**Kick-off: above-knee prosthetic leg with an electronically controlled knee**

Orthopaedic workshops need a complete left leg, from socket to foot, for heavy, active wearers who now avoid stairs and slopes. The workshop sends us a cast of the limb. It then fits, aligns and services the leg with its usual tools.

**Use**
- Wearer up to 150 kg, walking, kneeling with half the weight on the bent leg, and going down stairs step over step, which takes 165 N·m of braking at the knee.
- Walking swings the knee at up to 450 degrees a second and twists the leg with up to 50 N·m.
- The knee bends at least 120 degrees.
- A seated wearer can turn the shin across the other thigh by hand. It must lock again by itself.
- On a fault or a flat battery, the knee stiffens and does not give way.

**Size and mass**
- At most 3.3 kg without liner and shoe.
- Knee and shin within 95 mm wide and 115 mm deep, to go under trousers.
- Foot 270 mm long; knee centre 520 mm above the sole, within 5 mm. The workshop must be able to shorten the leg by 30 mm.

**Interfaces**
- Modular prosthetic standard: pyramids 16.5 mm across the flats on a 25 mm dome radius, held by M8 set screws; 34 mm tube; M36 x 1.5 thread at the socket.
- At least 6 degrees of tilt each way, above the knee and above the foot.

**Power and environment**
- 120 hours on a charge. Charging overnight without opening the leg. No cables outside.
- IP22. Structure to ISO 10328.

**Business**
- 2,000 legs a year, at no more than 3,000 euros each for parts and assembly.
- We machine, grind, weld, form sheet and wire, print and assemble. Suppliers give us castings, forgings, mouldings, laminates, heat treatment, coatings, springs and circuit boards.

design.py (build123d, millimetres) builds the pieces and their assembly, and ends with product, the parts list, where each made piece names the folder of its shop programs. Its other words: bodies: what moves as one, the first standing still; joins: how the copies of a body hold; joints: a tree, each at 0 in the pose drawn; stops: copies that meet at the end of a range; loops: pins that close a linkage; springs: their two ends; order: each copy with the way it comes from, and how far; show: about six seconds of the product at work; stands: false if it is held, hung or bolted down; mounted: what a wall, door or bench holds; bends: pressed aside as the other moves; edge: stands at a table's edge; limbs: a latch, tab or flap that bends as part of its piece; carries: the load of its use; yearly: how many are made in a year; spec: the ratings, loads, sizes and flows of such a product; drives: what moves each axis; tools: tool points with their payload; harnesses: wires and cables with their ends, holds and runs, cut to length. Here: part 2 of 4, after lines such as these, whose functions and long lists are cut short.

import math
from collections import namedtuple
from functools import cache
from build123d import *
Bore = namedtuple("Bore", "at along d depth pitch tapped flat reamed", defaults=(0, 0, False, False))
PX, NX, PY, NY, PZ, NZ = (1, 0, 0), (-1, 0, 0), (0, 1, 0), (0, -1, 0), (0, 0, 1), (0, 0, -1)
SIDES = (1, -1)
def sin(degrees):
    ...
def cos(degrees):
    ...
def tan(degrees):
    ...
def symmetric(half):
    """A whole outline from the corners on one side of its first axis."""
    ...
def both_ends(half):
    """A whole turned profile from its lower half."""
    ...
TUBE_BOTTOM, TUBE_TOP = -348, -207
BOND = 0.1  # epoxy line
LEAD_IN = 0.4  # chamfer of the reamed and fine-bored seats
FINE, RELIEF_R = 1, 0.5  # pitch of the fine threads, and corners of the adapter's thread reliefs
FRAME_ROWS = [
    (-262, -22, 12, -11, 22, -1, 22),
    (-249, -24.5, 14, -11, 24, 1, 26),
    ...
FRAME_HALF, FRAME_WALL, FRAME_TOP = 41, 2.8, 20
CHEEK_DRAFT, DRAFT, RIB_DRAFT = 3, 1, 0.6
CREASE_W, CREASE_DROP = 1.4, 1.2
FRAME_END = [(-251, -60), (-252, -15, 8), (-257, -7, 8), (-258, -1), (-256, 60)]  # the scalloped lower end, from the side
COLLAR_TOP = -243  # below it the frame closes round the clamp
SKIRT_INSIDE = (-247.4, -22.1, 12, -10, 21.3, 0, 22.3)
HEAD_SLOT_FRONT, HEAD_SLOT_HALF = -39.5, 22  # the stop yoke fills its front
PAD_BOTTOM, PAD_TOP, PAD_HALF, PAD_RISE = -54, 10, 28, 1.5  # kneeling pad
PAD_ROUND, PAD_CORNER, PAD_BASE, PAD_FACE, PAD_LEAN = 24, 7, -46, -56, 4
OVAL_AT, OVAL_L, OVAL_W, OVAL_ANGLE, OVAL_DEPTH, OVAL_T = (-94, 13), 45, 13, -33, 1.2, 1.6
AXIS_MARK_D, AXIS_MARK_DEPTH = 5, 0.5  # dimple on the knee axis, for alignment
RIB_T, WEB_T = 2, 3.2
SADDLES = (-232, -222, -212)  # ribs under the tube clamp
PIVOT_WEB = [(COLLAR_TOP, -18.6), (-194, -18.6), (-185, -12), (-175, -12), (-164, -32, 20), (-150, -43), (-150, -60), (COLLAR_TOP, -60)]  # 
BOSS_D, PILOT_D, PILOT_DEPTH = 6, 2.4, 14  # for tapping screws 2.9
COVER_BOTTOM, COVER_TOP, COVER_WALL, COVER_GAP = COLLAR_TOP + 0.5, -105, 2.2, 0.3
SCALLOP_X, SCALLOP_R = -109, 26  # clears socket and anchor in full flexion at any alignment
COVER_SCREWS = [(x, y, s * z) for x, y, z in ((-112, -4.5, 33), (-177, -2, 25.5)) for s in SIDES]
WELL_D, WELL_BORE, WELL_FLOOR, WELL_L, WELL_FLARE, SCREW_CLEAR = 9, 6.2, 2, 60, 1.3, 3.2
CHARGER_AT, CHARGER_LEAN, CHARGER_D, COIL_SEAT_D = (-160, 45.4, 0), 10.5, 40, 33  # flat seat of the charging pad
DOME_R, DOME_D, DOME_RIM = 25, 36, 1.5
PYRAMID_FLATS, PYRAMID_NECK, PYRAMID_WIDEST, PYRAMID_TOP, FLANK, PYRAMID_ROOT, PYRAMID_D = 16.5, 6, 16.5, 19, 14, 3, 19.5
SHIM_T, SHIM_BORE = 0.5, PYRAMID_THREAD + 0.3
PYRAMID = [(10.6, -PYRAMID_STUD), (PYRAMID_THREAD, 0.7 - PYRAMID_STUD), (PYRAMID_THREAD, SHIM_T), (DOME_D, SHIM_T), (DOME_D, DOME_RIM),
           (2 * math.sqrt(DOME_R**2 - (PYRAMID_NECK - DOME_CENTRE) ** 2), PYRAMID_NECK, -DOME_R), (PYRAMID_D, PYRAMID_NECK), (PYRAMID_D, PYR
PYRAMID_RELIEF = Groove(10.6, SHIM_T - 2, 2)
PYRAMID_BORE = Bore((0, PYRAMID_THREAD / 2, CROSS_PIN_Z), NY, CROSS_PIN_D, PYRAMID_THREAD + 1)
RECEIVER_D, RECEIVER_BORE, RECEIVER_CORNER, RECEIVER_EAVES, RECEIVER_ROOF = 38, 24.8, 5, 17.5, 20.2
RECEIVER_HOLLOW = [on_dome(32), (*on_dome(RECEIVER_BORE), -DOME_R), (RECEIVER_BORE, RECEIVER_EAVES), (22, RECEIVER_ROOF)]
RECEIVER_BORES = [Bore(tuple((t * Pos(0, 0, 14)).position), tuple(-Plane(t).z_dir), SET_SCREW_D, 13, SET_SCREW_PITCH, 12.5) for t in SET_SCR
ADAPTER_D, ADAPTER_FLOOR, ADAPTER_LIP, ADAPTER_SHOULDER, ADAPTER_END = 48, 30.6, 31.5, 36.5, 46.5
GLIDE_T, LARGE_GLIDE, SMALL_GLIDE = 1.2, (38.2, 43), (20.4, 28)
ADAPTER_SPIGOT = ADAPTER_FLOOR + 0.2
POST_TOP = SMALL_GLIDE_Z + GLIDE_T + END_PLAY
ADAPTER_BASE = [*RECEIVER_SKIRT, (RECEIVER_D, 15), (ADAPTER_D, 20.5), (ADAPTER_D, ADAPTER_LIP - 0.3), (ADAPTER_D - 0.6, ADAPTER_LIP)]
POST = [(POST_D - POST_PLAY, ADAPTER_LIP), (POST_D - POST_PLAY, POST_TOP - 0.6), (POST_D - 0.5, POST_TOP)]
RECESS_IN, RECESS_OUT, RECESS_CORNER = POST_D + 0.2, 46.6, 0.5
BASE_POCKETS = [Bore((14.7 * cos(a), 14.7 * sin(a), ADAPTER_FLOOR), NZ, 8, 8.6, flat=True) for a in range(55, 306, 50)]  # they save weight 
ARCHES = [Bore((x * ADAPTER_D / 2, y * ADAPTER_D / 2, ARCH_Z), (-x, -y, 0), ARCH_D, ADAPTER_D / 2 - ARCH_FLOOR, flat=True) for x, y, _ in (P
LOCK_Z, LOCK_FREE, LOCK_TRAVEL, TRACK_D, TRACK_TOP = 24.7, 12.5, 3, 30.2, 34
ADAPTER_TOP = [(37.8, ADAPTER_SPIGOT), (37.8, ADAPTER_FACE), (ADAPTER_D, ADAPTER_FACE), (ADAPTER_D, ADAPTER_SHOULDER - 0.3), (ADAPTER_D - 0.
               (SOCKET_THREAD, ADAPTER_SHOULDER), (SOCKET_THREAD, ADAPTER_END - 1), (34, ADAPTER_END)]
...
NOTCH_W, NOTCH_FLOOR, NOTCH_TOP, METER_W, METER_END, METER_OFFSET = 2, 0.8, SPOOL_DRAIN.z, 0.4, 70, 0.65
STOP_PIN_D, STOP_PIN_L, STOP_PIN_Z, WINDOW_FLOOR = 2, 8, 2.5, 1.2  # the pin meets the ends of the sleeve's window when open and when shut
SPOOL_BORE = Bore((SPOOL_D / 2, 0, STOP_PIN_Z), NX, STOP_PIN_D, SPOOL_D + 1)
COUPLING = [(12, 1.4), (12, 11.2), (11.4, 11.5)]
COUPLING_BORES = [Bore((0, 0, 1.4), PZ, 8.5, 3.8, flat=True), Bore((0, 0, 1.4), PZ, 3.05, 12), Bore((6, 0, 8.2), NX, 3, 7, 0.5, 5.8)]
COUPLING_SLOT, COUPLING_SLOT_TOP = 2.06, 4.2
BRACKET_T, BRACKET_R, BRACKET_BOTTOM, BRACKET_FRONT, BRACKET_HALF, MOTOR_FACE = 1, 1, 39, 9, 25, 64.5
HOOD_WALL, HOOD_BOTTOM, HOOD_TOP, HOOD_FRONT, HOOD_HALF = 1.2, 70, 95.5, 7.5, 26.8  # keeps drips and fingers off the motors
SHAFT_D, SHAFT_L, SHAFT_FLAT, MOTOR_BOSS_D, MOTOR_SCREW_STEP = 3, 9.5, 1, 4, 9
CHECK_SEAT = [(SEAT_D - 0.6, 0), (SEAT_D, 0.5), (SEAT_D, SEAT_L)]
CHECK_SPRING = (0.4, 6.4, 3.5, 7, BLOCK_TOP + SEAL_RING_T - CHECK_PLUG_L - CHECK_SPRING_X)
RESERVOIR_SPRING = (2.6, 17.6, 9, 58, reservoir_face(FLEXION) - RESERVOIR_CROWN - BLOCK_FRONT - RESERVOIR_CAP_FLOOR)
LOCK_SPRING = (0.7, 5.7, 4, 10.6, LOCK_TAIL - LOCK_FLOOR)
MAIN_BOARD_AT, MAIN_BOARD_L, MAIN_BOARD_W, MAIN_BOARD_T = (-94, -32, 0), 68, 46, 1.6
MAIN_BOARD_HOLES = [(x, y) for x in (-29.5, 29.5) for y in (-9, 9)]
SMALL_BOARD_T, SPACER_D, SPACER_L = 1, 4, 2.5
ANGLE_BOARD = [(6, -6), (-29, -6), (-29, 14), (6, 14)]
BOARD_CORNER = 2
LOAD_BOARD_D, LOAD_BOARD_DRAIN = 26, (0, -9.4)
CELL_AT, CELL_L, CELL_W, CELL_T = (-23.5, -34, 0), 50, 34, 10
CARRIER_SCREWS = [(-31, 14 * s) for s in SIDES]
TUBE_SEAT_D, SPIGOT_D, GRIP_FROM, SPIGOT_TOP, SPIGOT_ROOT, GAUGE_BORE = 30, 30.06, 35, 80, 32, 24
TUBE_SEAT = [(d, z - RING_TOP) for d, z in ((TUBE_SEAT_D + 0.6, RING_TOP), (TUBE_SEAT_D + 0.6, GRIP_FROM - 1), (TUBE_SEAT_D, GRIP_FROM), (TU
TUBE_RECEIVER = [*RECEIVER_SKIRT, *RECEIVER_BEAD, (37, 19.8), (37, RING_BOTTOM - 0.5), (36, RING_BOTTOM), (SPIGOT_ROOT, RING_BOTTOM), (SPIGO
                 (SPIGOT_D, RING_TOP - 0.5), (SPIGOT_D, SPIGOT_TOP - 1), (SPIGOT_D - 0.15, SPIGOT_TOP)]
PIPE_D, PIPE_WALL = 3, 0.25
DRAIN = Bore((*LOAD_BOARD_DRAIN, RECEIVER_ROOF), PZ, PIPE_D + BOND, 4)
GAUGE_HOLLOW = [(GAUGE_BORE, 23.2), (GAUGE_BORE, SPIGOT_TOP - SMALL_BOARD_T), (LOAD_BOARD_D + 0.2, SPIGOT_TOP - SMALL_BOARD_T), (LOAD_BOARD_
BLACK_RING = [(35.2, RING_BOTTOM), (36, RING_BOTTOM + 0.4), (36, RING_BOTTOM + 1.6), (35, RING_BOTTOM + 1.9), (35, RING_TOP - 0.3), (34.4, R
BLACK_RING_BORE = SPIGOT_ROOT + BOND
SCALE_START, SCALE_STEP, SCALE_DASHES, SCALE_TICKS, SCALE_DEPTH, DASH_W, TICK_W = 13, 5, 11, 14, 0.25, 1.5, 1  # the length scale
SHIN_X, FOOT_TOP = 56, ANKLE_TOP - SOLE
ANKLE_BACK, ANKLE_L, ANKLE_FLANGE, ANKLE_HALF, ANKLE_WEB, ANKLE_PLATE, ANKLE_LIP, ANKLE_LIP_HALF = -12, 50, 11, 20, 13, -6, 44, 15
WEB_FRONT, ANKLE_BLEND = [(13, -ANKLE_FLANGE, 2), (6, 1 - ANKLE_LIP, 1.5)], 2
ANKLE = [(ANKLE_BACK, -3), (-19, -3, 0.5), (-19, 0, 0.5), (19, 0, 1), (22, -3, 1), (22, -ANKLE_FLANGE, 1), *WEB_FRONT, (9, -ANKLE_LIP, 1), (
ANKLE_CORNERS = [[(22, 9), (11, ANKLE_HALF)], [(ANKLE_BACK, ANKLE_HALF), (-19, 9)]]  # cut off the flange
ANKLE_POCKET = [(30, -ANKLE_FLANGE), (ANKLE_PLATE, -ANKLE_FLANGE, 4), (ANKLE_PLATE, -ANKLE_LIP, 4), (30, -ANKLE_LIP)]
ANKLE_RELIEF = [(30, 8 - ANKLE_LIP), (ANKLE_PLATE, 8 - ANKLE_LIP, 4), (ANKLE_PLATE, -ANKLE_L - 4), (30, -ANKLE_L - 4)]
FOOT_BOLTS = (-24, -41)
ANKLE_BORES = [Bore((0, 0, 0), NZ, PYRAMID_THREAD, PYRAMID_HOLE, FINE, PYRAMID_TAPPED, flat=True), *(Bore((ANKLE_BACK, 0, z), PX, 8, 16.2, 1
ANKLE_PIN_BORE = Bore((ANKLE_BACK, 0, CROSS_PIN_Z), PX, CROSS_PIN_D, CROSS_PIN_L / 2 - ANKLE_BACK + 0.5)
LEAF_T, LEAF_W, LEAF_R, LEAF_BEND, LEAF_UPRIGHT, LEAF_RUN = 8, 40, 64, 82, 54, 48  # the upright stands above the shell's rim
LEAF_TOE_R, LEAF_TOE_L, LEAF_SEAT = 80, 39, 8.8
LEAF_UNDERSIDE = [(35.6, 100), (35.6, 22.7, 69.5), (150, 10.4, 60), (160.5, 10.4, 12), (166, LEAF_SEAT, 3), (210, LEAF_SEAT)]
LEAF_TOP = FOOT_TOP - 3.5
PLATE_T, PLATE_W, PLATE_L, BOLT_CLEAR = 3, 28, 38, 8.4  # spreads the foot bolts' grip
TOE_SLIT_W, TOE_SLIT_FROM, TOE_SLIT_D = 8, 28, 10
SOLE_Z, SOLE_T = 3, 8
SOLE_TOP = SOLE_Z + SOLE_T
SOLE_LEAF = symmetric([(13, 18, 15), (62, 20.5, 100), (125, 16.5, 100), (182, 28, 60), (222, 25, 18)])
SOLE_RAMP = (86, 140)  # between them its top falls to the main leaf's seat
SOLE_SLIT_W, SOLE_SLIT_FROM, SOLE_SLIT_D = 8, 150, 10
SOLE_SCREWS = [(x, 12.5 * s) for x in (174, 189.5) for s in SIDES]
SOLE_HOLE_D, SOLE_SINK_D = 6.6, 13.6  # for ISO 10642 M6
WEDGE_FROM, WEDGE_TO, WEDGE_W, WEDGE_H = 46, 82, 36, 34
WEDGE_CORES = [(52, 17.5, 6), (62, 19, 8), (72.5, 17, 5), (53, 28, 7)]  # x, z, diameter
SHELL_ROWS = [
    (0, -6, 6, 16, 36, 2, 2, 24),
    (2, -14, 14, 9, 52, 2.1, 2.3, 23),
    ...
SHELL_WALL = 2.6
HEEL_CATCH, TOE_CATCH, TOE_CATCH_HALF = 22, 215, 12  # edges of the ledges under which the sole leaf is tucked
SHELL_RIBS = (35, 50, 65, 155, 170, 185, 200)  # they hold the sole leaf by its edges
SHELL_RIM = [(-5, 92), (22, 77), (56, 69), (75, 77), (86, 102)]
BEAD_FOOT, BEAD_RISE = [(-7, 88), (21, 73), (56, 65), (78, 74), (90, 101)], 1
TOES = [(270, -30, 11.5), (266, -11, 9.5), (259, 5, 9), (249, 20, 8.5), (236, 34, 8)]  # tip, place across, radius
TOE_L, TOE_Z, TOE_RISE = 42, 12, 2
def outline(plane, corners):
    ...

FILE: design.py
def prism(plane, corners, start, end, mode=Mode.ADD):
    return extrude(outline(plane.offset(start), corners), end - start, dir=plane.z_dir, mode=mode)


def half_section(profile, plane=Plane.XZ):
    """What lies between a turned profile and its axis."""
    points = [(0, profile[0][1]), *((d / 2, z, *r) for d, z, *r in profile), (0, profile[-1][1]), (0, profile[0][1])]
    with BuildSketch(plane) as sketch:
        with BuildLine():
            for a, b in zip(points, points[1:]):
                if len(b) > 2:
                    RadiusArc(a[:2], b[:2], b[2])
                elif math.dist(a[:2], b) > 1e-6:
                    Line(a[:2], b)
        make_face()
    return sketch.sketch


def turn(profile, mode=Mode.ADD, at=(0, 0, 0), along=PZ):
    place = Plane(at, z_dir=along)
    return revolve(half_section(profile, Plane(at, place.x_dir, -place.y_dir)), Axis(at, along), mode=mode)


def cut_grooves(*grooves, to=60, corner=()):
    for d, z, width in grooves:
        revolve(outline(Plane.XZ, [(d / 2, z, *corner), (to / 2, z), (to / 2, z + width), (d / 2, z + width, *corner)]), Axis.Z, mode=Mode.SUBTRACT)


def cut_gland(groove):
    """A groove inside a bore."""
    turn([(groove.d, groove.z), (groove.d, groove.z + groove.width)], Mode.SUBTRACT)


def drill(*bores):
    for b in bores:
        core = b.d - b.pitch
        thread = [(b.d, b.tapped), (core, b.tapped)] if b.pitch else []
        point = [] if b.flat else [(0, b.depth + core / 2 / tan(59))]
        mouth = [(b.d + 2 * LEAD_IN, 0), (b.d, LEAD_IN)] if b.reamed else [(b.d, 0)]
        turn([*mouth, *thread, (core, b.depth), *point], Mode.SUBTRACT, b.at, b.along)


def tapered(d, length, draft=RIB_DRAFT):
    """Profile of a moulded boss that grows from its free end; with a negative draft, of a cored hole."""
    return [(d, 0), (d + 2 * length * tan(draft), length)]


def even(rows, count):
    """Rows at even steps, on curves that pass through the given ones and never overshoot them."""
    steps = [math.hypot(b[0] - a[0], max(abs(v - u) for u, v in zip(a[1:], b[1:]))) for a, b in zip(rows, rows[1:])]
    rates = [[(v - u) / h for u, v in zip(a, b)] for a, b, h in zip(rows, rows[1:], steps)]
    slopes = [rates[0], *([2 * p * q / (p + q) if p * q > 0 else 0 for p, q in zip(a, b)] for a, b in zip(rates, rates[1:])), rates[-1]]
    out = []
    for i in range(count):
        s, k = i * sum(steps) / (count - 1), 0
        while k < len(steps) - 1 and s > steps[k]:
            s, k = s - steps[k], k + 1
        t, h = s / steps[k], steps[k]
        out.append([(1 + 2 * t) * (1 - t) ** 2 * a + t * (1 - t) ** 2 * h * p + t * t * (3 - 2 * t) * b + t * t * (t - 1) * h * q
                    for a, b, p, q in zip(rows[k], rows[k + 1], slopes[k], slopes[k + 1])])
    return out


def lofted(wires):
    with BuildPart() as body:
        loft([Face(w) for w in wires])
    return body.part


def bulge(angle, fullness):
    """A point of a unit oval: fullness 2 is a circle, 5 nearly a square."""
    return [math.copysign(abs(round(v, 9)) ** (2 / fullness), v) for v in (cos(angle), sin(angle))]


# ---- Frame and covers


def frame_section(x, front, nose, crease, half, widest, back=None):
    """A rounded front, two facets that end in the creases, two flat cheeks and the calf; without a back it is cut square."""
    def cheek(y, s):
        return x, y, s * (half + y * tan(CHEEK_DRAFT))

    edges = []
    for s in SIDES:
        bevel = Vector(cheek(crease, s)) - Vector(0, CREASE_W, s * CREASE_DROP)
        edges += [Edge.make_bezier(bevel, (x, front, s * nose), (x, front, s * nose * 0.95), (x, front, 0)), Edge.make_line(bevel, cheek(crease, s)), Edge.make_line(cheek(crease, s), cheek(widest, s))]
    if back is None:
        return Wire([*edges, Edge.make_line(cheek(widest, 1), cheek(widest, -1))])
    return Wire([*edges, calf(x, half, widest, back)])


def calf(x, half, widest, back):
    z, y = half + widest * tan(CHEEK_DRAFT), widest + (back - widest) * 8 / 7
    return Edge.make_bezier((x, widest, z), (x, y, z - 1), (x, y, 0), (x, y, 1 - z), (x, widest, -z))


def between_ends(top, bottom):
    """All that lies under a drafted top and over a lower end."""
    with BuildPart() as slab:
        prism(Plane.XY, [*bottom, (top + 80 * tan(DRAFT), 80), (top - 60 * tan(DRAFT), -60)], -60, 60)
    return slab.part


def pad_outline(y, inset):
    half, bottom, top = PAD_HALF - inset, PAD_BOTTOM + inset, PAD_TOP - inset
    return outline(Plane.XZ.offset(-y), symmetric([(bottom, half, PAD_ROUND - inset), (top, half, PAD_CORNER - inset)]))


@cache
def frame_skin():
    body = lofted(frame_section(*row) for row in even(FRAME_ROWS, 56))
    with BuildPart() as pad:
        loft([pad_outline(PAD_BASE, -PAD_LEAN / 2), pad_outline(PAD_FACE, PAD_LEAN)])
        add(body.moved(Pos(0, -PAD_RISE, 0)), mode=Mode.INTERSECT)
    with BuildPart() as skin:
        add(body)
        add(between_ends(FRAME_TOP, FRAME_END), mode=Mode.INTERSECT)
        add(pad.part)
    return skin.part


def cross_rib(x, top, start, end, t=RIB_T):
    root = t / 2 + (top + 60) * tan(RIB_DRAFT)
    prism(Plane.XY, [(x - t / 2, top), (x - root, -60), (x + root, -60), (x + t / 2, top)], *sorted((start, end)))


def long_rib(corners, z, t=RIB_T):
    top = max(y for _, y, *_ in corners)
    root = t / 2 + (top + 60) * tan(RIB_DRAFT)
    with BuildPart(mode=Mode.PRIVATE) as rib:
        prism(Plane.XY, corners, z - t, z + t)
        prism(Plane.YZ, [(top, z - t / 2), (-60, z - root), (-60, z + root), (top, z + t / 2)], COLLAR_TOP, FRAME_TOP, Mode.INTERSECT)
    return rib.part


def frame_screws():
    """The mouths of the bosses for the board, the cell carrier and the rear cover."""
    board = [(MAIN_BOARD_AT[0] + x, MAIN_BOARD_AT[1], z) for x, z in MAIN_BOARD_HOLES]
    carrier = [(CELL_AT[0] + x, CELL_AT[1], z) for x, z in CARRIER_SCREWS]
    return board, carrier, COVER_SCREWS


@cache
def frame_ribs():
    """Pockets and webs for the pivot inserts, saddles for the clamp, and screw bosses"""
    with BuildPart() as ribs:
        for x in SADDLES:
            cross_rib(x, -3, -FRAME_HALF, FRAME_HALF)
        turn([(CLAMP_D + 2 * BOND, CLAMP_BOTTOM), (CLAMP_D + 2 * BOND, CLAMP_ROOF)], Mode.SUBTRACT, along=PX)
        reach = INSERT_L / 2 + RIB_T / 2 + 0.25
        for x, gap in ((KEY_X - reach, HOLDER_IN), (KEY_X + reach, YOKE_HALF - 1)):
            cross_rib(x, HOLDER_BASE - 0.5, -FRAME_HALF, FRAME_HALF)
            prism(Plane.YZ, symmetric([(-61, gap + 0.05), (HOLDER_BASE, gap + 0.5)]), x - RIB_T, x + RIB_T, Mode.SUBTRACT)
        for s in SIDES:
            add(long_rib(PIVOT_WEB, s * EAR_Z, WEB_T))
            floor = [(KEY_X + end * (HORN_FROM - inset), y) for end, inset, y in ((-1, 2.5, INSERT_FLOOR - BOND), (1, 2.5, INSERT_FLOOR - BOND), (1, 1, -60), (-1, 1, -60))]
            add(long_rib(floor, s * (HOLDER_IN + 1.5)))
            mouth = (INSERT_SCREW[0], HORN_FRONT - BOND, s * INSERT_SCREW[2])
            turn(tapered(INSERT_BOSS_D, 32), at=mouth, along=NY)
            turn(tapered(INSERT_PILOT_D, 32, -RIB_DRAFT), Mode.SUBTRACT, mouth, NY)
            mouth = (EAR_SCREW_X, EAR_FRONT - 0.3, s * EAR_Z)
            turn(tapered(BUSH_BOSS_D, 40), at=mouth, along=NY)
            cross_rib(EAR_SCREW_X, EAR_FRONT - 1, s * EAR_Z, s * FRAME_HALF, WEB_T)
        for mouth in sum(frame_screws(), []):
            turn(tapered(BOSS_D, mouth[1] + 60), at=mouth, along=NY)
            turn(tapered(PILOT_D, PILOT_DEPTH, -RIB_DRAFT), Mode.SUBTRACT, mouth, NY)
    return ribs.part


@cache
def frame_room():
    """The frame's inside, which is open to the back."""
    w = FRAME_WALL
    rows = [(x - w * max(x, 0) / FRAME_TOP, front + w, nose - 0.7 * w, crease + 0.3 * w, half - w, 70) for x, front, nose, crease, half, *_ in even(FRAME_ROWS, 56)]
    with BuildPart() as room:
        add(lofted(frame_section(*row) for row in rows))
        add(between_ends(FRAME_TOP - w, [(COLLAR_TOP + 60 * tan(DRAFT), -60), (COLLAR_TOP - 80 * tan(DRAFT), 80)]), mode=Mode.INTERSECT)
        add(frame_ribs(), mode=Mode.SUBTRACT)
    return room.part


def head_slot():
    with BuildPart() as slot:
        prism(Plane.YZ, symmetric([(HEAD_SLOT_FRONT, HEAD_SLOT_HALF, 2), (30, HEAD_SLOT_HALF + 1)]), 10, FRAME_TOP + 5)
    return slot.part


def cheek_plane(s):
    return Plane((0, 0, s * FRAME_HALF), PX, (0, -sin(CHEEK_DRAFT), s * cos(CHEEK_DRAFT)))


def oval_seat(s):
    return cheek_plane(s).location * Pos(OVAL_AT[0], s * OVAL_AT[1], -OVAL_DEPTH) * Rot(0, 0, s * OVAL_ANGLE)


def cheek_recesses(s, reach=5):
    with BuildPart() as recesses:
        with BuildSketch(oval_seat(s)):
            SlotOverall(OVAL_L + 2 * BOND, OVAL_W + 2 * BOND)
        extrude(amount=reach, taper=-CHEEK_DRAFT)
        mark = cheek_plane(s).offset(-AXIS_MARK_DEPTH)
        turn(tapered(AXIS_MARK_D, reach, 10), at=mark.origin, along=mark.z_dir)
    return recesses.part


def collar_bore(reach=20):
    x, front, nose, crease, half, widest, back = SKIRT_INSIDE
    flare = reach * tan(DRAFT)
    with BuildPart() as bore:
        add(lofted([frame_section(*SKIRT_INSIDE), frame_section(x - reach, front - flare, nose + flare, crease, half + flare, widest + flare, back + flare)]))
        turn(tapered(CLAMP_NECK_D + BOND, 7), at=(COLLAR_TOP + 1, 0, 0), along=NX)
    return bore.part


def insert_rooms():
    """What the lower inserts fill when the frame is moulded over them."""
    with BuildPart() as blank:
        turn(BUSH)
        cut_grooves(*BUSH_GROOVES)
    return [blank.part.moved(place) for place in BUSH_SEATS]


def make_frame():
    with BuildPart() as frame:
        add(frame_skin())
        add(frame_room(), mode=Mode.SUBTRACT)
        add(head_slot(), mode=Mode.SUBTRACT)
        add(collar_bore(), mode=Mode.SUBTRACT)
        for s in SIDES:
            add(cheek_recesses(s), mode=Mode.SUBTRACT)
        add(insert_rooms(), mode=Mode.SUBTRACT)
    return frame.part


def make_oval_insert():
    with BuildPart() as oval:
        with BuildSketch():
            SlotOverall(OVAL_L, OVAL_W)
        extrude(amount=OVAL_T)
        fillet(oval.edges().group_by(Axis.Z)[-1], 0.6)
    return oval.part


@cache
def under_cover(depth):
    """All that lies so deep under the calf, or deeper."""
    def section(x, front, nose, crease, half, widest, back):
        arch = calf(x, half, widest - depth, back - depth)
        a, b = arch @ 0, arch @ 1
        return Wire([arch, *Wire.make_polygon([b, (x, -10, b.Z), (x, -10, a.Z), a], close=False).edges()])

    return lofted(section(*row) for row in even(FRAME_ROWS, 56) if row[0] < COVER_TOP + 15)


@cache
def cover_plan():
    """The frame's rear opening, less the gap round the cover."""
    def section(x, half):
        return Wire.make_polygon([(x, y, s * (half + y * tan(CHEEK_DRAFT))) for y, s in ((-5, 1), (60, 1), (60, -1), (-5, -1))])

    with BuildPart() as plan:
        add(lofted(section(row[0], row[4] - FRAME_WALL - COVER_GAP) for row in even(FRAME_ROWS, 56) if row[0] < COVER_TOP + 15))
        prism(Plane.XY, [(COVER_BOTTOM, -10), (COVER_TOP - 1, -10), (COVER_TOP, 65), (COVER_BOTTOM - 1.3, 65)], -50, 50, Mode.INTERSECT)
        with BuildSketch(Plane.XZ.offset(10)):
            with Locations((CLAMP_SCREW[0], -FRAME_HALF)):
                SlotOverall(2 * (FRAME_HALF - LUG_HALF - KEY_NOTCH / 2), KEY_NOTCH - 1, rotation=90)  # for the tube clamp's key
            with Locations((SCALLOP_X, 0)):
                Circle(SCALLOP_R)
        extrude(amount=-75, taper=-DRAFT, mode=Mode.SUBTRACT)
    return plan.part


def charger_plane():
    return Plane(CHARGER_AT, (cos(CHARGER_LEAN), sin(CHARGER_LEAN), 0), (-sin(CHARGER_LEAN), cos(CHARGER_LEAN), 0))


@cache
def cover_outside():
    """The calf with the charging seat, less the screw wells."""
    with BuildPart() as outside:
        add(under_cover(0))
        turn(tapered(CHARGER_D, 4, 35), at=CHARGER_AT, along=-charger_plane().z_dir)
        for mouth in COVER_SCREWS:
            turn([(SCREW_CLEAR, 0), (SCREW_CLEAR + 0.1, WELL_FLOOR), (WELL_BORE, WELL_FLOOR), (WELL_BORE + WELL_FLARE, WELL_L)], Mode.SUBTRACT, mouth, PY)
    return outside.part


@cache
def cover_inside():
    """The room under the cover, with the coil's seat, less the walls of the screw wells."""
    seat = charger_plane().offset(-COVER_WALL)
    with BuildPart() as inside:
        add(under_cover(COVER_WALL))
        turn(tapered(COIL_SEAT_D, 4, 35), at=seat.origin, along=-seat.z_dir)
        for mouth in COVER_SCREWS:
            turn([(WELL_D, 0), (WELL_D + WELL_FLARE, WELL_L)], Mode.SUBTRACT, mouth, PY)
    return inside.part


def make_rear_cover():
    with BuildPart() as cover:
        add(cover_outside())
        add(cover_plan(), mode=Mode.INTERSECT)
        add(cover_inside(), mode=Mode.SUBTRACT)
    return cover.part


@cache
def cap_body(inset):
    """The nose and the drum that closes the frame's top as the knee bends."""
    lean, back = tan(RIB_DRAFT), CAP_BACK + inset
    with BuildPart() as body:
        r = DRUM_R - inset
        revolve(outline(Plane.XZ, symmetric([(0, DRUM_CROWN + DRUM_EDGE), (r - DRUM_EDGE, DRUM_CROWN + DRUM_EDGE), (r, DRUM_CROWN - inset / 2, DRUM_EDGE - inset)])), Axis.Z)
        top, under, tip = CAP_TOP - inset, CAP_UNDER + inset, CAP_TIP + inset
        prism(Plane.XY, [(top, tip, 2 - inset), (top - tip * lean, 0), (8, 0), (8, inset - 20), (under - 20 * lean, inset / 2 + HAUNCH - 1.2), (under, tip, 2 - inset)], -25, 25)
        plan = [(back, CAP_HALF - inset + (back - CAP_SHOULDER) * lean), (CAP_SHOULDER + inset / 4, CAP_HALF - inset, 6 - inset), (CAP_TIP - 1, CAP_TIP_HALF - 1.1 * inset)]
        prism(Plane.YZ, symmetric(plan), -40, 40, Mode.INTERSECT)
    return body.part


def cap_notches():
    """Room for the hubs, the pyramid's dome and the bumpers; all are open to the back."""
    with BuildPart() as notches:
        Cylinder(CAP_HUB_R, 60)
        prism(Plane.YZ, symmetric([(-PYRAMID_AHEAD - CAP_DOME_R, CAP_DOME_R, CAP_DOME_R - 1), (5, CAP_DOME_R)]), HEAD_TOP - 0.5, 40)
        prism(Plane.YZ, symmetric([(BUMPER_Y - BUMPER_L / 2 - 0.5, CAP_NOTCH_HALF, BUMPER_R), (-14, CAP_NOTCH_HALF + 0.3)]), CAP_UNDER - 0.8, 27)
    return notches.part


def make_head_cap():
    with BuildPart() as cap:
        add(cap_body(0))
        add(cap_body(CAP_WALL), mode=Mode.SUBTRACT)
        add(cap_notches(), mode=Mode.SUBTRACT)
    return cap.part


# ---- Foot


def shell_section(x, y0, y1, z0, z1, above, below, widest):
    y, half, edges = (y0 + y1) / 2, (y1 - y0) / 2, []
    for z, fullness in ((z1, above), (z0, below)):
        pull = (8 * bulge(45, fullness)[0] - 4) / 3
        for s in SIDES:
            edges.append(Edge.make_bezier((x, y + s * half, widest), (x, y + s * half, widest + pull * (z - widest)), (x, y + s * half * pull, z), (x, y, z)))
    return Wire(edges)


@cache
def shell_body(inset):
    rows, length = even(SHELL_ROWS, 30), SHELL_ROWS[-1][0]
    falls = [max((a[4] - b[4]) / (b[0] - a[0]), 0) for a, b in zip([rows[0], *rows], [*rows[1:], rows[-1]])]
    with BuildPart() as body:
        add(lofted(shell_section(x + inset * (1 - 2 * x / length), y0 + inset, y1 - inset, z0 + inset, z1 - inset * math.hypot(1, fall), *rest)
                   for (x, y0, y1, z0, z1, *rest), fall in zip(rows, falls)))
        for tip, y, radius in TOES:
            r = radius - inset
            turn([(0, -r), (2 * r, 0, -r), (1.7 * r, TOE_L), (0, TOE_L + 0.85 * r, -0.85 * r)], at=(tip - radius, y, TOE_Z), along=(-cos(TOE_RISE), 0, sin(TOE_RISE)))
    return body.part


def above(line):
    with BuildPart() as cut:
        with BuildSketch(Plane.XZ):
            with BuildLine():
                Spline(*line)
                Polyline(line[-1], (line[-1][0], FOOT_TOP), (line[0][0], FOOT_TOP), line[0])
            make_face()
        extrude(amount=50, both=True)
    return cut.part


@cache
def shell_bead():
    """The band that stands out round the rim."""
    with BuildPart() as bead:
        add(shell_body(-BEAD_RISE))
        add(above(BEAD_FOOT), mode=Mode.INTERSECT)
    return bead.part


def shell_room():
    under, end = SOLE_TOP + BOND, max(x for x, *_ in SOLE_LEAF) + BOND
    over = under + SHELL_WALL
    heel = [(0, under), (HEEL_CATCH, under), (HEEL_CATCH, over), (0, over)]
    under, over = (z - SOLE_TOP + LEAF_SEAT for z in (under, over))
    toe = [(TOE_CATCH, under), (end, under), (end, 0), (end + SHELL_WALL, 0), (end + SHELL_WALL, over), (TOE_CATCH, over)]
    with BuildPart() as room:
        add(shell_body(SHELL_WALL))
        for ledge, half in ((heel, LEAF_W), (toe, TOE_CATCH_HALF)):
            prism(Plane.XZ, ledge, -half, half, Mode.SUBTRACT)
        with BuildSketch():
            with Locations(*((x, 0) for x in SHELL_RIBS)):
                Rectangle(SHELL_WALL, 3 * LEAF_W)
            add(outline(Plane.XY, SOLE_LEAF), mode=Mode.SUBTRACT)
        extrude(amount=LEAF_SEAT, dir=PZ, mode=Mode.SUBTRACT)
    return room.part


def make_foot_shell():
    with BuildPart() as shell:
        add(shell_body(0))
        add(shell_bead())
        add(above(SHELL_RIM), mode=Mode.SUBTRACT)
        add(shell_room(), mode=Mode.SUBTRACT)
    return shell.part


def cut_corner(plane, edge, start, end):
    """Takes off what lies outside a slanted edge, on both sides of the plane's first axis."""
    (u0, v0), (u1, v1) = edge
    for s in SIDES:
        prism(plane, [(u0, s * v0), (u1, s * v1), (u1, s * 40), (u0, s * 40)], start, end, Mode.SUBTRACT)


def ankle_blends(s):
    """The rounded edges of the flange's top and of the web's front, on one side: start, end, and the normals of the two faces."""
    front, back = ([Vector(x, s * y, 0) for x, y in edge] for edge in ANKLE_CORNERS)
    flange = [(a * 1.3 - b * 0.3, b * 1.3 - a * 0.3, Vector(PZ), (b - a).cross(Vector(0, 0, s)).normalized()) for a, b in (front, (front[1], back[0]), back)]
    a, b = (Vector(x, s * ANKLE_WEB, z) for x, z, _ in WEB_FRONT)
    return *flange, (a * 0.88 + b * 0.12, b * 0.9 + a * 0.1, Vector(0, s, 0), (b - a).cross(Vector(PY)).normalized())


def cut_blend(start, end, up, out, r=ANKLE_BLEND):
    """Rounds an edge, and runs out at both ends."""
    cove = [(r, -r), (3 * r, 0, r)]
    extrude(half_section(cove, Plane(start + out * r / 2, -out, up.cross(out))), (end - start).length, dir=(end - start).normalized(), mode=Mode.SUBTRACT)
    for at in (start, end):
        turn(cove, Mode.SUBTRACT, at + out * r / 2, up)


def make_ankle_body():
    with BuildPart() as ankle:
        prism(Plane.XZ, ANKLE, -ANKLE_HALF, ANKLE_HALF)
        for edge in ANKLE_CORNERS:
            cut_corner(Plane.XY, edge, -ANKLE_FLANGE - 3, 0)
        for s in SIDES:
            prism(Plane.XZ, ANKLE_POCKET, *sorted((s * ANKLE_WEB, s * ANKLE_HALF)), Mode.SUBTRACT)
            prism(Plane.XZ, ANKLE_RELIEF, *sorted((s * ANKLE_LIP_HALF, s * ANKLE_HALF)), Mode.SUBTRACT)
            for blend in ankle_blends(s):
                cut_blend(*blend)
        drill(*ANKLE_BORES, ANKLE_PIN_BORE)
    return ankle.part


def leaf_centre():
    """The axis about which the main leaf curves."""
    return Vector(SHIN_X + ANKLE_BACK + LEAF_R, 0, LEAF_TOP - LEAF_UPRIGHT)


def slit_plate(plane, corners, start, width, eye):
    """A leaf's outline with the toe slit, which ends in a round hole."""
    with BuildSketch(plane) as plate:
        add(outline(Plane.XY, corners))
        with Locations((start, 0)):
            Circle(eye / 2, mode=Mode.SUBTRACT)
            Rectangle(200, width, align=(Align.MIN, Align.CENTER), mode=Mode.SUBTRACT)
    return plate.sketch


def leaf_toe(plane):
    return slit_plate(plane, symmetric([(0, LEAF_W / 2), (LEAF_TOE_L, LEAF_W / 2, 7)]), TOE_SLIT_FROM, TOE_SLIT_W, TOE_SLIT_D)


def under_leaf():
    """What is milled off the main leaf, from the side."""
    return outline(Plane.XZ, [*LEAF_UNDERSIDE, (LEAF_UNDERSIDE[-1][0], 0), (0, 0), (0, LEAF_UNDERSIDE[0][1])])


def leaf_bores():
    bolts = [Bore((SHIN_X + ANKLE_BACK - LEAF_T, 0, FOOT_TOP + z), PX, BOLT_CLEAR, LEAF_T + 2) for z in FOOT_BOLTS]
    return bolts, [Bore((*at, LEAF_SEAT), PZ, 6.5, LEAF_T + 1, reamed=True) for at in SOLE_SCREWS]


def leaf_bend(centre, radius, width, start, end):
    """A rolled stretch, between two angles from the upright; gives the plane of the face that runs on from it."""
    first, last = (Plane(centre - Vector(cos(a), 0, sin(a)) * radius, (sin(a), 0, -cos(a)), (cos(a), 0, sin(a))) for a in (start, end))
    revolve(outline(Plane(first.origin, first.z_dir, first.x_dir), symmetric([(-LEAF_T, width / 2), (0, width / 2)])), Axis(centre, NY), end - start)
    return last


@cache
def make_main_leaf():
    centre = leaf_centre()
    with BuildPart() as leaf:
        with Locations(centre - Vector(LEAF_R, 0, 0)):
            Box(LEAF_T, LEAF_W, LEAF_UPRIGHT, align=(Align.MAX, Align.CENTER, Align.MIN))
        run = leaf_bend(centre, LEAF_R, LEAF_W, 0, LEAF_BEND)
        prism(run, symmetric([(0, LEAF_W / 2), (LEAF_RUN, LEAF_W / 2)]), -LEAF_T, 0)
        toe = leaf_bend(run.from_local_coords((LEAF_RUN, 0, LEAF_TOE_R)), LEAF_TOE_R, LEAF_W, LEAF_BEND, 90)
        extrude(leaf_toe(toe), LEAF_T, dir=NZ)
        extrude(under_leaf(), LEAF_W, both=True, mode=Mode.SUBTRACT)
        drill(*sum(leaf_bores(), []))
    return leaf.part


def plate_outline():
    with BuildSketch() as plate:
        with Locations((sum(FOOT_BOLTS) / 2, 0)):
            RectangleRounded(PLATE_L, PLATE_W, 6)
        with Locations(*((z, 0) for z in FOOT_BOLTS)):
            Circle(BOLT_CLEAR / 2, mode=Mode.SUBTRACT)
    return plate.sketch


def make_backing_plate():
    with BuildPart() as plate:
        extrude(plate_outline(), PLATE_T)
    return plate.part


def sole_outline():
    return slit_plate(Plane.XY, SOLE_LEAF, SOLE_SLIT_FROM, SOLE_SLIT_W, SOLE_SLIT_D)


def make_sole_leaf():
    with BuildPart() as leaf:
        extrude(sole_outline(), SOLE_T, dir=PZ)
        thin, end = LEAF_SEAT - SOLE_Z, SHELL_ROWS[-1][0]
        prism(Plane.XZ, [(SOLE_RAMP[0], SOLE_T), (SOLE_RAMP[1], thin), (end, thin), (end, SOLE_T)], -LEAF_W, LEAF_W, Mode.SUBTRACT)
        for at in SOLE_SCREWS:
            turn([(SOLE_SINK_D, 0), (SOLE_HOLE_D, (SOLE_SINK_D - SOLE_HOLE_D) / 2), (SOLE_HOLE_D, SOLE_T)], Mode.SUBTRACT, (*at, 0))
    return leaf.part


def make_heel_wedge():
    with BuildPart() as wedge:
        with Locations((WEDGE_FROM, 0, SOLE_TOP)):
            Box(WEDGE_TO - WEDGE_FROM, WEDGE_W, WEDGE_H, align=(Align.MIN, Align.CENTER, Align.MIN))
        add(make_main_leaf(), mode=Mode.SUBTRACT)
        turn([(2 * LEAF_R + 1, -WEDGE_W), (2 * LEAF_R + 1, WEDGE_W)], Mode.SUBTRACT, leaf_centre(), PY)
        for x, z, d in WEDGE_CORES:
            for along in (PY, NY):
                turn(tapered(d, WEDGE_W / 2, DRAFT), Mode.SUBTRACT, (x, 0, z), along)
    return wedge.part


# ---- Pyramid and sensor tube


def pyramid_half(z):
    return PYRAMID_FLATS / 2 + (z - PYRAMID_WIDEST) * tan(FLANK)


def make_pyramid():
    with BuildPart() as pyramid:
        turn(PYRAMID)
        cut_grooves(PYRAMID_RELIEF)
        flank = [(pyramid_half(PYRAMID_NECK), PYRAMID_NECK, PYRAMID_ROOT), (DOME_R, PYRAMID_NECK), (DOME_R, PYRAMID_TOP), (pyramid_half(PYRAMID_TOP), PYRAMID_TOP)]
        for angle in (0, 90, 180, 270):
            prism(Plane.XZ.rotated((0, 0, angle)), flank, -DOME_R, DOME_R, Mode.SUBTRACT)
        drill(PYRAMID_BORE)
    return pyramid.part


def make_timing_shim():
    return ring(SHIM_BORE, DOME_D, SHIM_T)

def receiver_square():
    """Its corners let the pyramid tilt and lean at once."""
    with BuildSketch() as square:
        RectangleRounded(RECEIVER_BORE + 0.2, RECEIVER_BORE + 0.2, RECEIVER_CORNER)
    return square.sketch


def cut_receiver():
    turn(RECEIVER_HOLLOW, Mode.SUBTRACT)
    extrude(receiver_square(), RECEIVER_EAVES, mode=Mode.SUBTRACT)
    drill(*RECEIVER_BORES)


def make_tube_receiver():
    with BuildPart() as receiver:
        turn(TUBE_RECEIVER)
        turn(GAUGE_HOLLOW, Mode.SUBTRACT)
        cut_receiver()
        drill(DRAIN)
    return receiver.part


def make_drain_pipe():
    return ring(PIPE_D - 2 * PIPE_WALL, PIPE_D, SPIGOT_TOP - RECEIVER_ROOF)


def make_black_ring():
    with BuildPart() as ring:
        turn(BLACK_RING)
        Hole(BLACK_RING_BORE / 2)
    return ring.part


def scale_marks():
    """Middles (across, along) of the dashes that step left and right of the front line, and heights of the ticks above them."""
    dashes = [((-1) ** k * DASH_W * 0.6, SCALE_START + (k + 0.5) * SCALE_STEP) for k in range(SCALE_DASHES)]
    return dashes, [SCALE_START + (SCALE_DASHES + 1 + k) * SCALE_STEP for k in range(SCALE_TICKS)]


def make_tube():
    dashes, ticks = scale_marks()
    with BuildPart() as tube:
        with BuildSketch():
            Circle(TUBE_D / 2)
            Circle(TUBE_D / 2 - TUBE_WALL, mode=Mode.SUBTRACT)
        extrude(amount=TUBE_TOP - TUBE_BOTTOM)
        turn(TUBE_SEAT, Mode.SUBTRACT)
        with BuildSketch(Plane.YZ.offset(TUBE_D / 2 - SCALE_DEPTH)):
            with Locations(*dashes):
                SlotOverall(SCALE_STEP, DASH_W, rotation=90)
            with Locations(*((0, z) for z in ticks)):
                Rectangle(2 * SCALE_STEP, TICK_W)
        extrude(amount=1, mode=Mode.SUBTRACT)
    return tube.part


# ---- Rotation adapter, anchor and socket


def lock_wedge(z, start, end, *corner):
    """The taper of the lock pin's head where it stands locked, between two radii."""
    return outline(Plane.XY.offset(z), symmetric([(r, DOG_W / 2 - (r - LOCK_FREE - LOCK_TRAVEL) * tan(DOG_TAPER), *corner) for r in (start, end)]))


def lock_slot(*corner):
    return lock_wedge(SLOT_FLOOR, LOCK_TAIL - 0.3, SLOT_END, *corner)


def slot_corners():
    """Holes that clear the slot's corners for the square lock pin."""
    inset = SLOT_CORNER_D / 2 * cos(45) - 0.05
    places = [(v.X - math.copysign(inset, v.X - LOCK_FREE), v.Y - math.copysign(inset, v.Y)) for v in lock_slot().vertices()]
    return [Bore((*at, ADAPTER_LIP), NZ, SLOT_CORNER_D, ADAPTER_LIP - SLOT_FLOOR, flat=True) for at in places]


def lock_notch():
    return lock_wedge(ADAPTER_SPIGOT, LOCK_FREE, NOTCH_END, 1.3)


def lock_dog():
    locked = LOCK_FREE + LOCK_TRAVEL
    return lock_wedge(DOG_FOOT, locked - DOG_L / 2, locked + DOG_L / 2).moved(Pos(-locked, 0))


def make_lock_pin():
    with BuildPart() as pin:
        extrude(lock_dog(), DOG_TOP - DOG_FOOT, dir=PZ)
        drill(DOG_BORE)
    return pin.part


def make_adapter_base():
    recess = [(RECESS_IN / 2, POST_TOP), (RECESS_IN / 2, ADAPTER_FLOOR, RECESS_CORNER), (RECESS_OUT / 2, ADAPTER_FLOOR, RECESS_CORNER), (RECESS_OUT / 2, POST_TOP)]
    with BuildPart() as base:
        turn([*ADAPTER_BASE, *POST])
        cut_receiver()
        revolve(outline(Plane.XZ, recess), Axis.Z, mode=Mode.SUBTRACT)
        extrude(lock_slot(), ADAPTER_LIP - SLOT_FLOOR, dir=PZ, mode=Mode.SUBTRACT)
        drill(STUD_SEAT, STUD_SCREW_SEAT, LOCK_SEAT, *slot_corners(), *BASE_POCKETS, *ARCHES)
    return base.part


def make_adapter_top():
    with BuildPart() as top:
        turn(ADAPTER_TOP)
        turn([*LOCK_TRACK, *ADAPTER_TOP_HOLLOW], Mode.SUBTRACT)
        cut_grooves(ADAPTER_RELIEF, corner=[RELIEF_R])
        cut_gland(POST_GLAND)
        extrude(lock_notch(), TRACK_TOP - ADAPTER_SPIGOT, dir=PZ, mode=Mode.SUBTRACT)  # its one notch
    return top.part


def make_adapter_stud():
    with BuildPart() as stud:
        turn(STUD)
        extrude(hexagon(STUD_FLATS, STUD_FLANGE), STUD_END - STUD_FLANGE)
        cut_grooves(STUD_RELIEF, corner=[RELIEF_R])
        drill(*STUD_BORES)
    return stud.part


def make_large_bearing_ring():
    return ring(*LARGE_GLIDE, GLIDE_T)


def make_small_bearing_ring():
    return ring(*SMALL_GLIDE, GLIDE_T)


def make_lock_bolt():
    with BuildPart() as bolt:
        turn(LOCK)
        cut_grooves(LOCK_GROOVE)
    return bolt.part


def make_release_button():
    with BuildPart() as button:
        turn(BUTTON)
        drill(BUTTON_BORE)
    return button.part


def lugged_ring(plane, d, reach, blend):
    """A round clamp with the lug for its screw."""
    with BuildSketch(plane) as ring:
        Circle(d / 2)
        Rectangle(reach, 2 * LUG_HALF, align=(Align.MIN, Align.CENTER))
        fillet(ring.vertices().group_by(Axis.X)[-2], blend)
        fillet(ring.vertices().group_by(Axis.X)[-1], 1)
    return ring.sketch


def anchor_outline():
    return lugged_ring(Plane.XY, ADAPTER_D, ANCHOR_LUG, 6.5)


def prong_outline():
    with BuildSketch(Plane.XY.offset(ANCHOR_H)) as star:
        Circle(PRONG_HUB_D / 2)
        with PolarLocations(0, 3, 60 - JAW_SIDE):
            Rectangle(PRONG_HUB_D, PRONG_W, align=(Align.MIN, Align.CENTER))
        fillet(star.vertices().sort_by_distance((0, 0, 0))[:6], PRONG_BLEND)
    return star.sketch


def make_socket_anchor():
    with BuildPart() as anchor:
        extrude(anchor_outline(), ANCHOR_H)
        extrude(prong_outline(), PRONG_TOP - ANCHOR_H)
        turn(ANCHOR_BLANK, Mode.INTERSECT)
        turn(ANCHOR_HOLLOW, Mode.SUBTRACT)
        drill(*ANCHOR_BORES.values())
        Box(ANCHOR_LUG, SLIT, JAW_H, align=(Align.MIN, Align.CENTER, Align.MIN), mode=Mode.SUBTRACT)
        with BuildSketch(Plane.XZ):
            SlotCenterPoint((ANCHOR_LUG, JAW_H + CROSS_SLIT / 2), (JAW_ROOT, JAW_H + CROSS_SLIT / 2), CROSS_SLIT)
        extrude(amount=ADAPTER_D, both=True, mode=Mode.SUBTRACT)
    return anchor.part


def socket_section(place, a, b):
    return Wire([Edge.make_spline([(place * Pos(a * cos(t), b * sin(t))).position for t in range(0, 360, 20)], periodic=True, parameters=list(range(19)))])


def socket_sections(inset):
    rows = even(SOCKET_ROWS[1:], 40)
    slopes = [math.atan2(b[1] - a[1], b[0] - a[0]) for a, b in zip([rows[0], *rows], [*rows[1:], rows[-1]])]
    return [socket_section(Pos(0, 0, z) * Rot(0, lean, 0) * Pos(0, 0, inset * math.sin(slope)), a - inset * math.cos(slope), b - inset * math.cos(slope))
            for (z, a, b, lean), slope in zip(rows, slopes)]


@cache
def socket_body(inset):
    """The socket's outside, or with its wall as inset the cast of the limb."""
    (_, end, *_), (z, half, *_) = SOCKET_ROWS[:2]
    with BuildPart() as body:
        add(lofted(socket_sections(inset)))
        if not inset:
            turn([(2 * end - 1, 0), (2 * half - 0.5, z)])
    return body.part


def valve_bore():
    outward = Vector(0, cos(VALVE_LEAN), -sin(VALVE_LEAN))
    return Bore(tuple(Vector(VALVE_AT) + outward), tuple(-outward), VALVE_D, 2 * SOCKET_WALL)


def make_socket():
    with BuildPart() as socket:
        add(socket_body(0))
        add(socket_body(SOCKET_WALL), mode=Mode.SUBTRACT)
        with BuildSketch(BRIM * Plane.XZ.location):
            with Locations(Pos(LIP) * Rot(0, 0, -FLARE)):
                Rectangle(4 * SOCKET_WALL, 4 * SOCKET_WALL, align=(Align.CENTER, Align.MIN))
                Circle(LIP_R, mode=Mode.SUBTRACT)
        revolve(axis=Axis(BRIM), mode=Mode.SUBTRACT)
        drill(valve_bore(), SOCKET_HOLE)
    return socket.part


def make_socket_cup():
    with BuildPart() as cup:
        turn(SOCKET_CUP)
        cut_grooves(SOCKET_CUP_RELIEF)
        turn(SOCKET_CUP_DISH, Mode.SUBTRACT)
        drill(*SOCKET_CUP_BORES)
    return cup.part


# ---- Knee joint


def make_knee_head():
    with BuildPart() as head:
        prism(Plane.XY, HEAD, -HEAD_HALF, HEAD_HALF)
        Cylinder(HUB_D / 2, 2 * HUB_HALF)
        cut_corner(Plane.YZ, NOSE_TAPER, NOSE_UNDER - 0.5, HEAD_TOP)
        with Locations((0, FORK_FLOOR, 0)):
            Box(3 * HEAD_TOP, HEAD_BACK, 2 * FORK_HALF, align=(Align.CENTER, Align.MIN, Align.CENTER), mode=Mode.SUBTRACT)
        drill(*HEAD_BORES.values(), *BARB_SEATS)
    return head.part


def make_extension_bumper():
    with BuildPart() as bumper:
        with BuildSketch():
            RectangleRounded(BUMPER_L, BUMPER_W, BUMPER_R)
        extrude(amount=-BUMPER_H, taper=DRAFT)
        turn(BUMPER_STEM)
    return bumper.part


def make_knee_axle():
    with BuildPart() as axle:
        turn(AXLE)
        drill(*AXLE_BORES)
        with Locations((-AXLE_FLAT, 0, 0)):
            Box(1, AXLE_D, AXLE_FLAT_L, align=(Align.MAX, Align.CENTER, Align.CENTER), mode=Mode.SUBTRACT)
    return axle.part


def make_upper_pin():
    with BuildPart() as pin:
        turn(UPPER_PIN)
    return pin.part


def make_magnet_cup():
    with BuildPart() as cup:
        turn(MAGNET_CUP)
        drill(MAGNET_POCKET)
    return cup.part


def make_bearing_holder():
    with BuildPart() as holder:
        prism(Plane.XY, HOLDER, 0, HOLDER_T)
        drill(*HOLDER_BORES.values())
    return holder.part


def make_upper_insert():
    with BuildPart() as insert:
        prism(Plane.YZ, INSERT, -INSERT_L / 2, INSERT_L / 2)
        prism(Plane.XY, BETWEEN_HORNS, HOLDER_IN, HORN_OUT, Mode.SUBTRACT)
        prism(Plane.XY, KEYWAY, HOLDER_IN, HOLDER_IN + KEYWAY_L, Mode.SUBTRACT)
        with BuildSketch():
            for x, y in INSERT_SLOTS:
                SlotCenterPoint((x, INSERT_BACK), (x, y), INSERT_SLOT)
        extrude(amount=FRAME_HALF, mode=Mode.SUBTRACT)
        drill(*INSERT_BORES, *INSERT_HOLES, *INSERT_SINKS)
    return insert.part


def yoke_section():
    """A relief in its corner lets it seat on both faces of the inserts."""
    with BuildSketch() as section:
        add(outline(Plane.XY, YOKE))
        with Locations((YOKE_SEAT - 0.3, HORN_FRONT + 0.3)):
            Circle(0.7, mode=Mode.SUBTRACT)
    return section.sketch


def make_stop_yoke():
    with BuildPart() as yoke:
        extrude(yoke_section(), FRAME_HALF, both=True)
        prism(Plane.XZ, YOKE_PLAN, 0, 60, Mode.INTERSECT)
        drill(*YOKE_BORES)
    return yoke.part


def make_lower_insert():
    with BuildPart() as insert:
        turn(BUSH)
        cut_grooves(*BUSH_GROOVES)
        drill(*BUSH_BORES)
    return insert.part


def make_stop_bar():
    with BuildPart() as bar:
        turn(STOP_BAR)
    return bar.part


def make_flexion_stop():
    with BuildPart() as stop:
        turn(FLEXION_STOP)
        Hole(STOP_BORE / 2)
    return stop.part


def make_stop_ring():
    with BuildPart() as stop:
        turn(STOP_RING)
        drill(STOP_RING_BORE)
    return stop.part


def clamp_outline():
    return lugged_ring(Plane.YZ.offset(CLAMP_BOTTOM), CLAMP_D, LUG_BACK, 1)


def make_tube_clamp():
    with BuildPart() as clamp:
        extrude(clamp_outline(), CLAMP_END - CLAMP_BOTTOM)
        split(bisect_by=CLAMP_SHOULDER)
        turn([(CLAMP_NECK_D, CLAMP_BOTTOM), (CLAMP_NECK_D, LUG_BOTTOM)], along=PX)
        prism(Plane.YZ, symmetric([(LUG_STEP, CLAMP_D), (CLAMP_D, CLAMP_D)]), CLAMP_BOTTOM, LUG_BOTTOM, Mode.SUBTRACT)
        for near, far in ((EAR_BACK, CLAMP_D), (EAR_FRONT, -CLAMP_D)):
            prism(Plane.XY, [(CLAMP_ROOF, near), (CLAMP_END, near), (CLAMP_END, far), (CLAMP_ROOF, far)], -CLAMP_D, CLAMP_D, Mode.SUBTRACT)
        prism(Plane.XZ, CLAMP_FORK, -CLAMP_D, CLAMP_D, Mode.SUBTRACT)
        with Locations((PIVOT_X, 0, 0)):
            Box(PIN_MOUTH, EAR_BACK, CLAMP_D + 1, align=(Align.CENTER, Align.MIN, Align.CENTER), mode=Mode.SUBTRACT)
        prism(Plane.XZ, symmetric([(CLAMP_BOTTOM, CLAMP_SLIT / 2), (SLIT_TOP, CLAMP_SLIT / 2, CLAMP_SLIT / 2 - 0.01)]), -CLAMP_D, 0, Mode.SUBTRACT)
        drill(*CLAMP_BORES.values())
    return clamp.part


def make_lower_pin():
    with BuildPart() as pin:
        turn(LOWER_PIN)
        for s in SIDES:
            prism(Plane.XY, [(-PIN_D, EAR_BACK), (PIN_D, EAR_BACK), (PIN_D, PIN_D), (-PIN_D, PIN_D)], *sorted((s * PIN_FLAT_FROM, s * LOWER_PIN_HALF)), Mode.SUBTRACT)
        drill(*LOWER_PIN_BORES)
    return pin.part


# ---- Damper


def barrel_outline(grow=0):
    """The barrel with the rib in which oil rises to the rod's side of the piston."""
    with BuildSketch(Plane.YZ.offset(BLOCK_TOP)) as barrel:
        Circle(BARREL_D / 2 + grow)
        with Locations((0, RISER_Z)):
            Circle(GALLERY_RIB_R + grow)
        fillet(barrel.vertices().sort_by_distance((0, -BARREL_D / 2, 0))[:2], RIB_BLEND - grow)
    return barrel.sketch


def make_cylinder():
    with BuildPart() as cylinder:
        prism(Plane.YZ, BLOCK, BLOCK_STEP, BLOCK_TOP)
        prism(Plane.YZ, symmetric([(BLOCK_FRONT, BLOCK_WAIST), (BLOCK_BACK, BLOCK_WAIST)]), BLOCK_BOTTOM, BLOCK_STEP)
        prism(Plane.XY, LOWER_EYE, -EYE_W / 2, EYE_W / 2)
        extrude(barrel_outline(), BARREL_TOP - BLOCK_TOP, dir=PX)
        with Locations((BLEED_SEAT, 0, BLEED_EDGE)):
            Box(BARREL_D, BARREL_D, BARREL_D, align=(Align.MIN, Align.CENTER, Align.MAX), mode=Mode.SUBTRACT)
        drill(*CYLINDER_BORES.values(), *sum(GALLERIES.values(), []))
        turn(both_ends([(UPPER_PORT_D, -UPPER_PORT_W / 2)]), Mode.SUBTRACT, (UPPER_PORT_X, 0, -UPPER_PORT_OFFSET), PX)
    return cylinder.part


def make_piston_rod():
    with BuildPart() as rod:
        turn(ROD)
        cut_grooves(*ROD_RELIEFS)
    return rod.part


def make_rod_eye():
    with BuildPart() as eye:
        prism(Plane.XY, ROD_EYE, -EYE_W / 2, EYE_W / 2)
        drill(*ROD_EYE_BORES)
    return eye.part


def make_piston():
    with BuildPart() as piston:
        turn(PISTON)
        cut_grooves(PISTON_GROOVE)
        drill(PISTON_BORE, *PISTON_BORES)
    return piston.part


def make_rod_guide():
    with BuildPart() as guide:
        turn(GUIDE)
        cut_grooves(*GUIDE_GROOVES)
        turn(GUIDE_HOLLOW, Mode.SUBTRACT)
        cut_gland(CIRCLIP_GROOVE)
        drill(*GUIDE_BORES)
    return guide.part


def make_reservoir_piston():
    with BuildPart() as piston:
        turn(RESERVOIR_PISTON)
        cut_grooves(RESERVOIR_GROOVE)
        drill(RESERVOIR_POCKET, HOLD_BACK)
    return piston.part


def make_reservoir_cap():
    with BuildPart() as cap:
        turn(RESERVOIR_CAP)
        drill(RESERVOIR_CAP_POCKET, *RESERVOIR_VENTS)
    return cap.part


def make_check_seat():
    with BuildPart() as check_seat:
        turn(CHECK_SEAT)
        Hole(SEAT_BORE / 2)
    return check_seat.part


def stop_window():
    """Corners of the sector that the stop pin sweeps."""
    half, r = VALVE_SHUT / 2, STOP_PIN_D / 2 + 0.02
    return [(6, -r), (-r / tan(half), -r), (6 * cos(VALVE_SHUT) - r * sin(VALVE_SHUT), 6 * sin(VALVE_SHUT) + r * cos(VALVE_SHUT)), (9 * cos(half), 9 * sin(half))]

def make_valve_sleeve():
    with BuildPart() as sleeve:
        turn(SLEEVE)
        cut_grooves(*SLEEVE_GROOVES)
        Hole(SPOOL_D / 2)
        cut_gland(SPOOL_GLAND)
        drill(SLEEVE_PORT)
        prism(Plane.XY, stop_window(), WINDOW_FLOOR, SLEEVE_TOP, Mode.SUBTRACT)
    return sleeve.part


def meter_centre():
    """Of the arc that is a metering slit's floor."""
    angle = METER_END + math.degrees(math.acos(METER_OFFSET / SPOOL_D))
    return Vector(cos(angle), -sin(angle)) * METER_OFFSET


def make_valve_spool():
    with BuildPart() as spool:
        turn(SPOOL)
        cut_grooves(SPOOL_DRAIN)
        for s in SIDES:
            with BuildSketch(Plane((s * NOTCH_FLOOR, 0, 0), PZ, (s, 0, 0))):
                SlotCenterPoint((SPOOL_FOOT, 0), (NOTCH_TOP, 0), NOTCH_W)
            extrude(amount=SPOOL_D, mode=Mode.SUBTRACT)
            with BuildSketch(Plane((0, 0, PORT_Z), (s, 0, 0), PZ)):
                Rectangle(SPOOL_D, SPOOL_D, align=(Align.MIN, Align.MAX))
                with Locations(meter_centre()):
                    Circle(SPOOL_D / 2, mode=Mode.SUBTRACT)
            extrude(amount=METER_W / 2, both=True, mode=Mode.SUBTRACT)
        drill(SPOOL_BORE)
    return spool.part


def coupling_slot():
    return outline(Plane.XY, symmetric([(2, COUPLING_SLOT / 2), (8, COUPLING_SLOT / 2)]))


def make_valve_coupling():
    with BuildPart() as coupling:
        turn(COUPLING)
        drill(*COUPLING_BORES)
        extrude(coupling_slot(), COUPLING_SLOT_TOP, dir=PZ, mode=Mode.SUBTRACT)
    return coupling.part


def bracket_shelf(plane):
    """From its bend forward; a scallop clears the barrel."""
    bend = BLOCK_BACK - BRACKET_R
    with BuildSketch(plane) as shelf:
        add(outline(Plane.XY, symmetric([(0, BRACKET_HALF), (bend - BRACKET_FRONT, BRACKET_HALF, 2)])))
        with Locations((bend, 0)):
            Circle(BARREL_D / 2 + 1.5, mode=Mode.SUBTRACT)
        with Locations(*((bend - THROTTLE_Y, s * VALVE_Z) for s in SIDES)):
            Circle(MOTOR_BOSS_D / 2 + 0.1, mode=Mode.SUBTRACT)
            with GridLocations(MOTOR_SCREW_STEP, 0, 2, 1):
                Circle(1, mode=Mode.SUBTRACT)
    return shelf.sketch


def bracket_leg(plane):
    """From its bend downward."""
    bend = MOTOR_FACE - BRACKET_T - BRACKET_R
    with BuildSketch(plane) as leg:
        add(outline(Plane.XY, symmetric([(0, BRACKET_HALF), (6, BRACKET_HALF, 2), (bend - BRACKET_BOTTOM, BRACKET_HALF / 2, 2)])))
        with Locations(*((bend - x, z) for x, _, z in BRACKET_SCREWS)):
            Circle(1.8, mode=Mode.SUBTRACT)
    return leg.sketch


def make_motor_bracket():
    x, y = MOTOR_FACE - BRACKET_T - BRACKET_R, BLOCK_BACK - BRACKET_R
    with BuildPart() as bracket:
        extrude(bracket_leg(Plane((x, BLOCK_BACK, 0), NX, PY)), BRACKET_T, dir=PY)
        revolve(outline(Plane.YZ.offset(x), symmetric([(BLOCK_BACK, BRACKET_HALF), (BLOCK_BACK + BRACKET_T, BRACKET_HALF)])), Axis((x, y, 0), NZ), 90)
        extrude(bracket_shelf(Plane((MOTOR_FACE - BRACKET_T, y, 0), NY, PX)), BRACKET_T, dir=PX)
    return bracket.part


def hood_body(inset):
    """The motor hood's outside, or with its wall as inset the room under it."""
    back = BLOCK_BACK + BRACKET_T + HOOD_WALL - inset
    plan = symmetric([(HOOD_BOTTOM - 10, HOOD_HALF - inset), (HOOD_TOP - inset, HOOD_HALF - inset, 2 - inset)])
    with BuildPart() as body:
        extrude(outline(Plane.XZ.offset(-back), plan), back - HOOD_FRONT, dir=NY, taper=-DRAFT)
    return body.part


def make_motor_hood():
    under = BLOCK_BACK + BRACKET_T
    with BuildPart() as hood:
        add(hood_body(0))
        add(hood_body(HOOD_WALL), mode=Mode.SUBTRACT)
        split(bisect_by=Plane((HOOD_BOTTOM, under, 0), z_dir=(cos(DRAFT), sin(DRAFT), 0)))
        prism(Plane.XZ, symmetric([(BRACKET_BOTTOM, BRACKET_HALF / 2, 2), (HOOD_BOTTOM + 1, BRACKET_HALF - 7)]), -under - HOOD_WALL, -under)
        extrude(barrel_outline(0.2), BARREL_TOP - BLOCK_TOP, dir=PX, mode=Mode.SUBTRACT)
        drill(*(Bore(at, PY, 3.6, 4) for at in BRACKET_SCREWS))
    return hood.part


def ring(bore, outside, height):
    with BuildPart() as part:
        with BuildSketch():
            Circle(outside / 2)
            if bore:
                Circle(bore / 2, mode=Mode.SUBTRACT)
        extrude(amount=height)
    return part.part


def coil_spring(wire, outside, coils, free, fitted):
    return ring(outside - 2 * wire, outside, fitted)


def make_check_spring():
    return coil_spring(*CHECK_SPRING)


def make_reservoir_spring():
    return coil_spring(*RESERVOIR_SPRING)


def make_lock_spring():
    return coil_spring(*LOCK_SPRING)


# ---- Electronics


def make_main_board():
    with BuildPart() as board:
        with BuildSketch():
            RectangleRounded(MAIN_BOARD_L, MAIN_BOARD_W, BOARD_CORNER)
            with Locations(*MAIN_BOARD_HOLES):
                Circle(SCREW_CLEAR / 2, mode=Mode.SUBTRACT)
        extrude(amount=MAIN_BOARD_T)
    return board.part


def make_angle_board():
    with BuildPart() as board:
        prism(Plane.XY, [(*corner, BOARD_CORNER) for corner in ANGLE_BOARD], 0, SMALL_BOARD_T)
        with Locations(*((x, -y) for x, y in SENSOR_SCREWS)):
            Hole(1.1)
    return board.part


def make_load_board():
    with BuildPart() as board:
        with BuildSketch():
            Circle(LOAD_BOARD_D / 2)
            with Locations(LOAD_BOARD_DRAIN):
                Circle(DRAIN.d / 2, mode=Mode.SUBTRACT)
        extrude(amount=SMALL_BOARD_T)
    return board.part
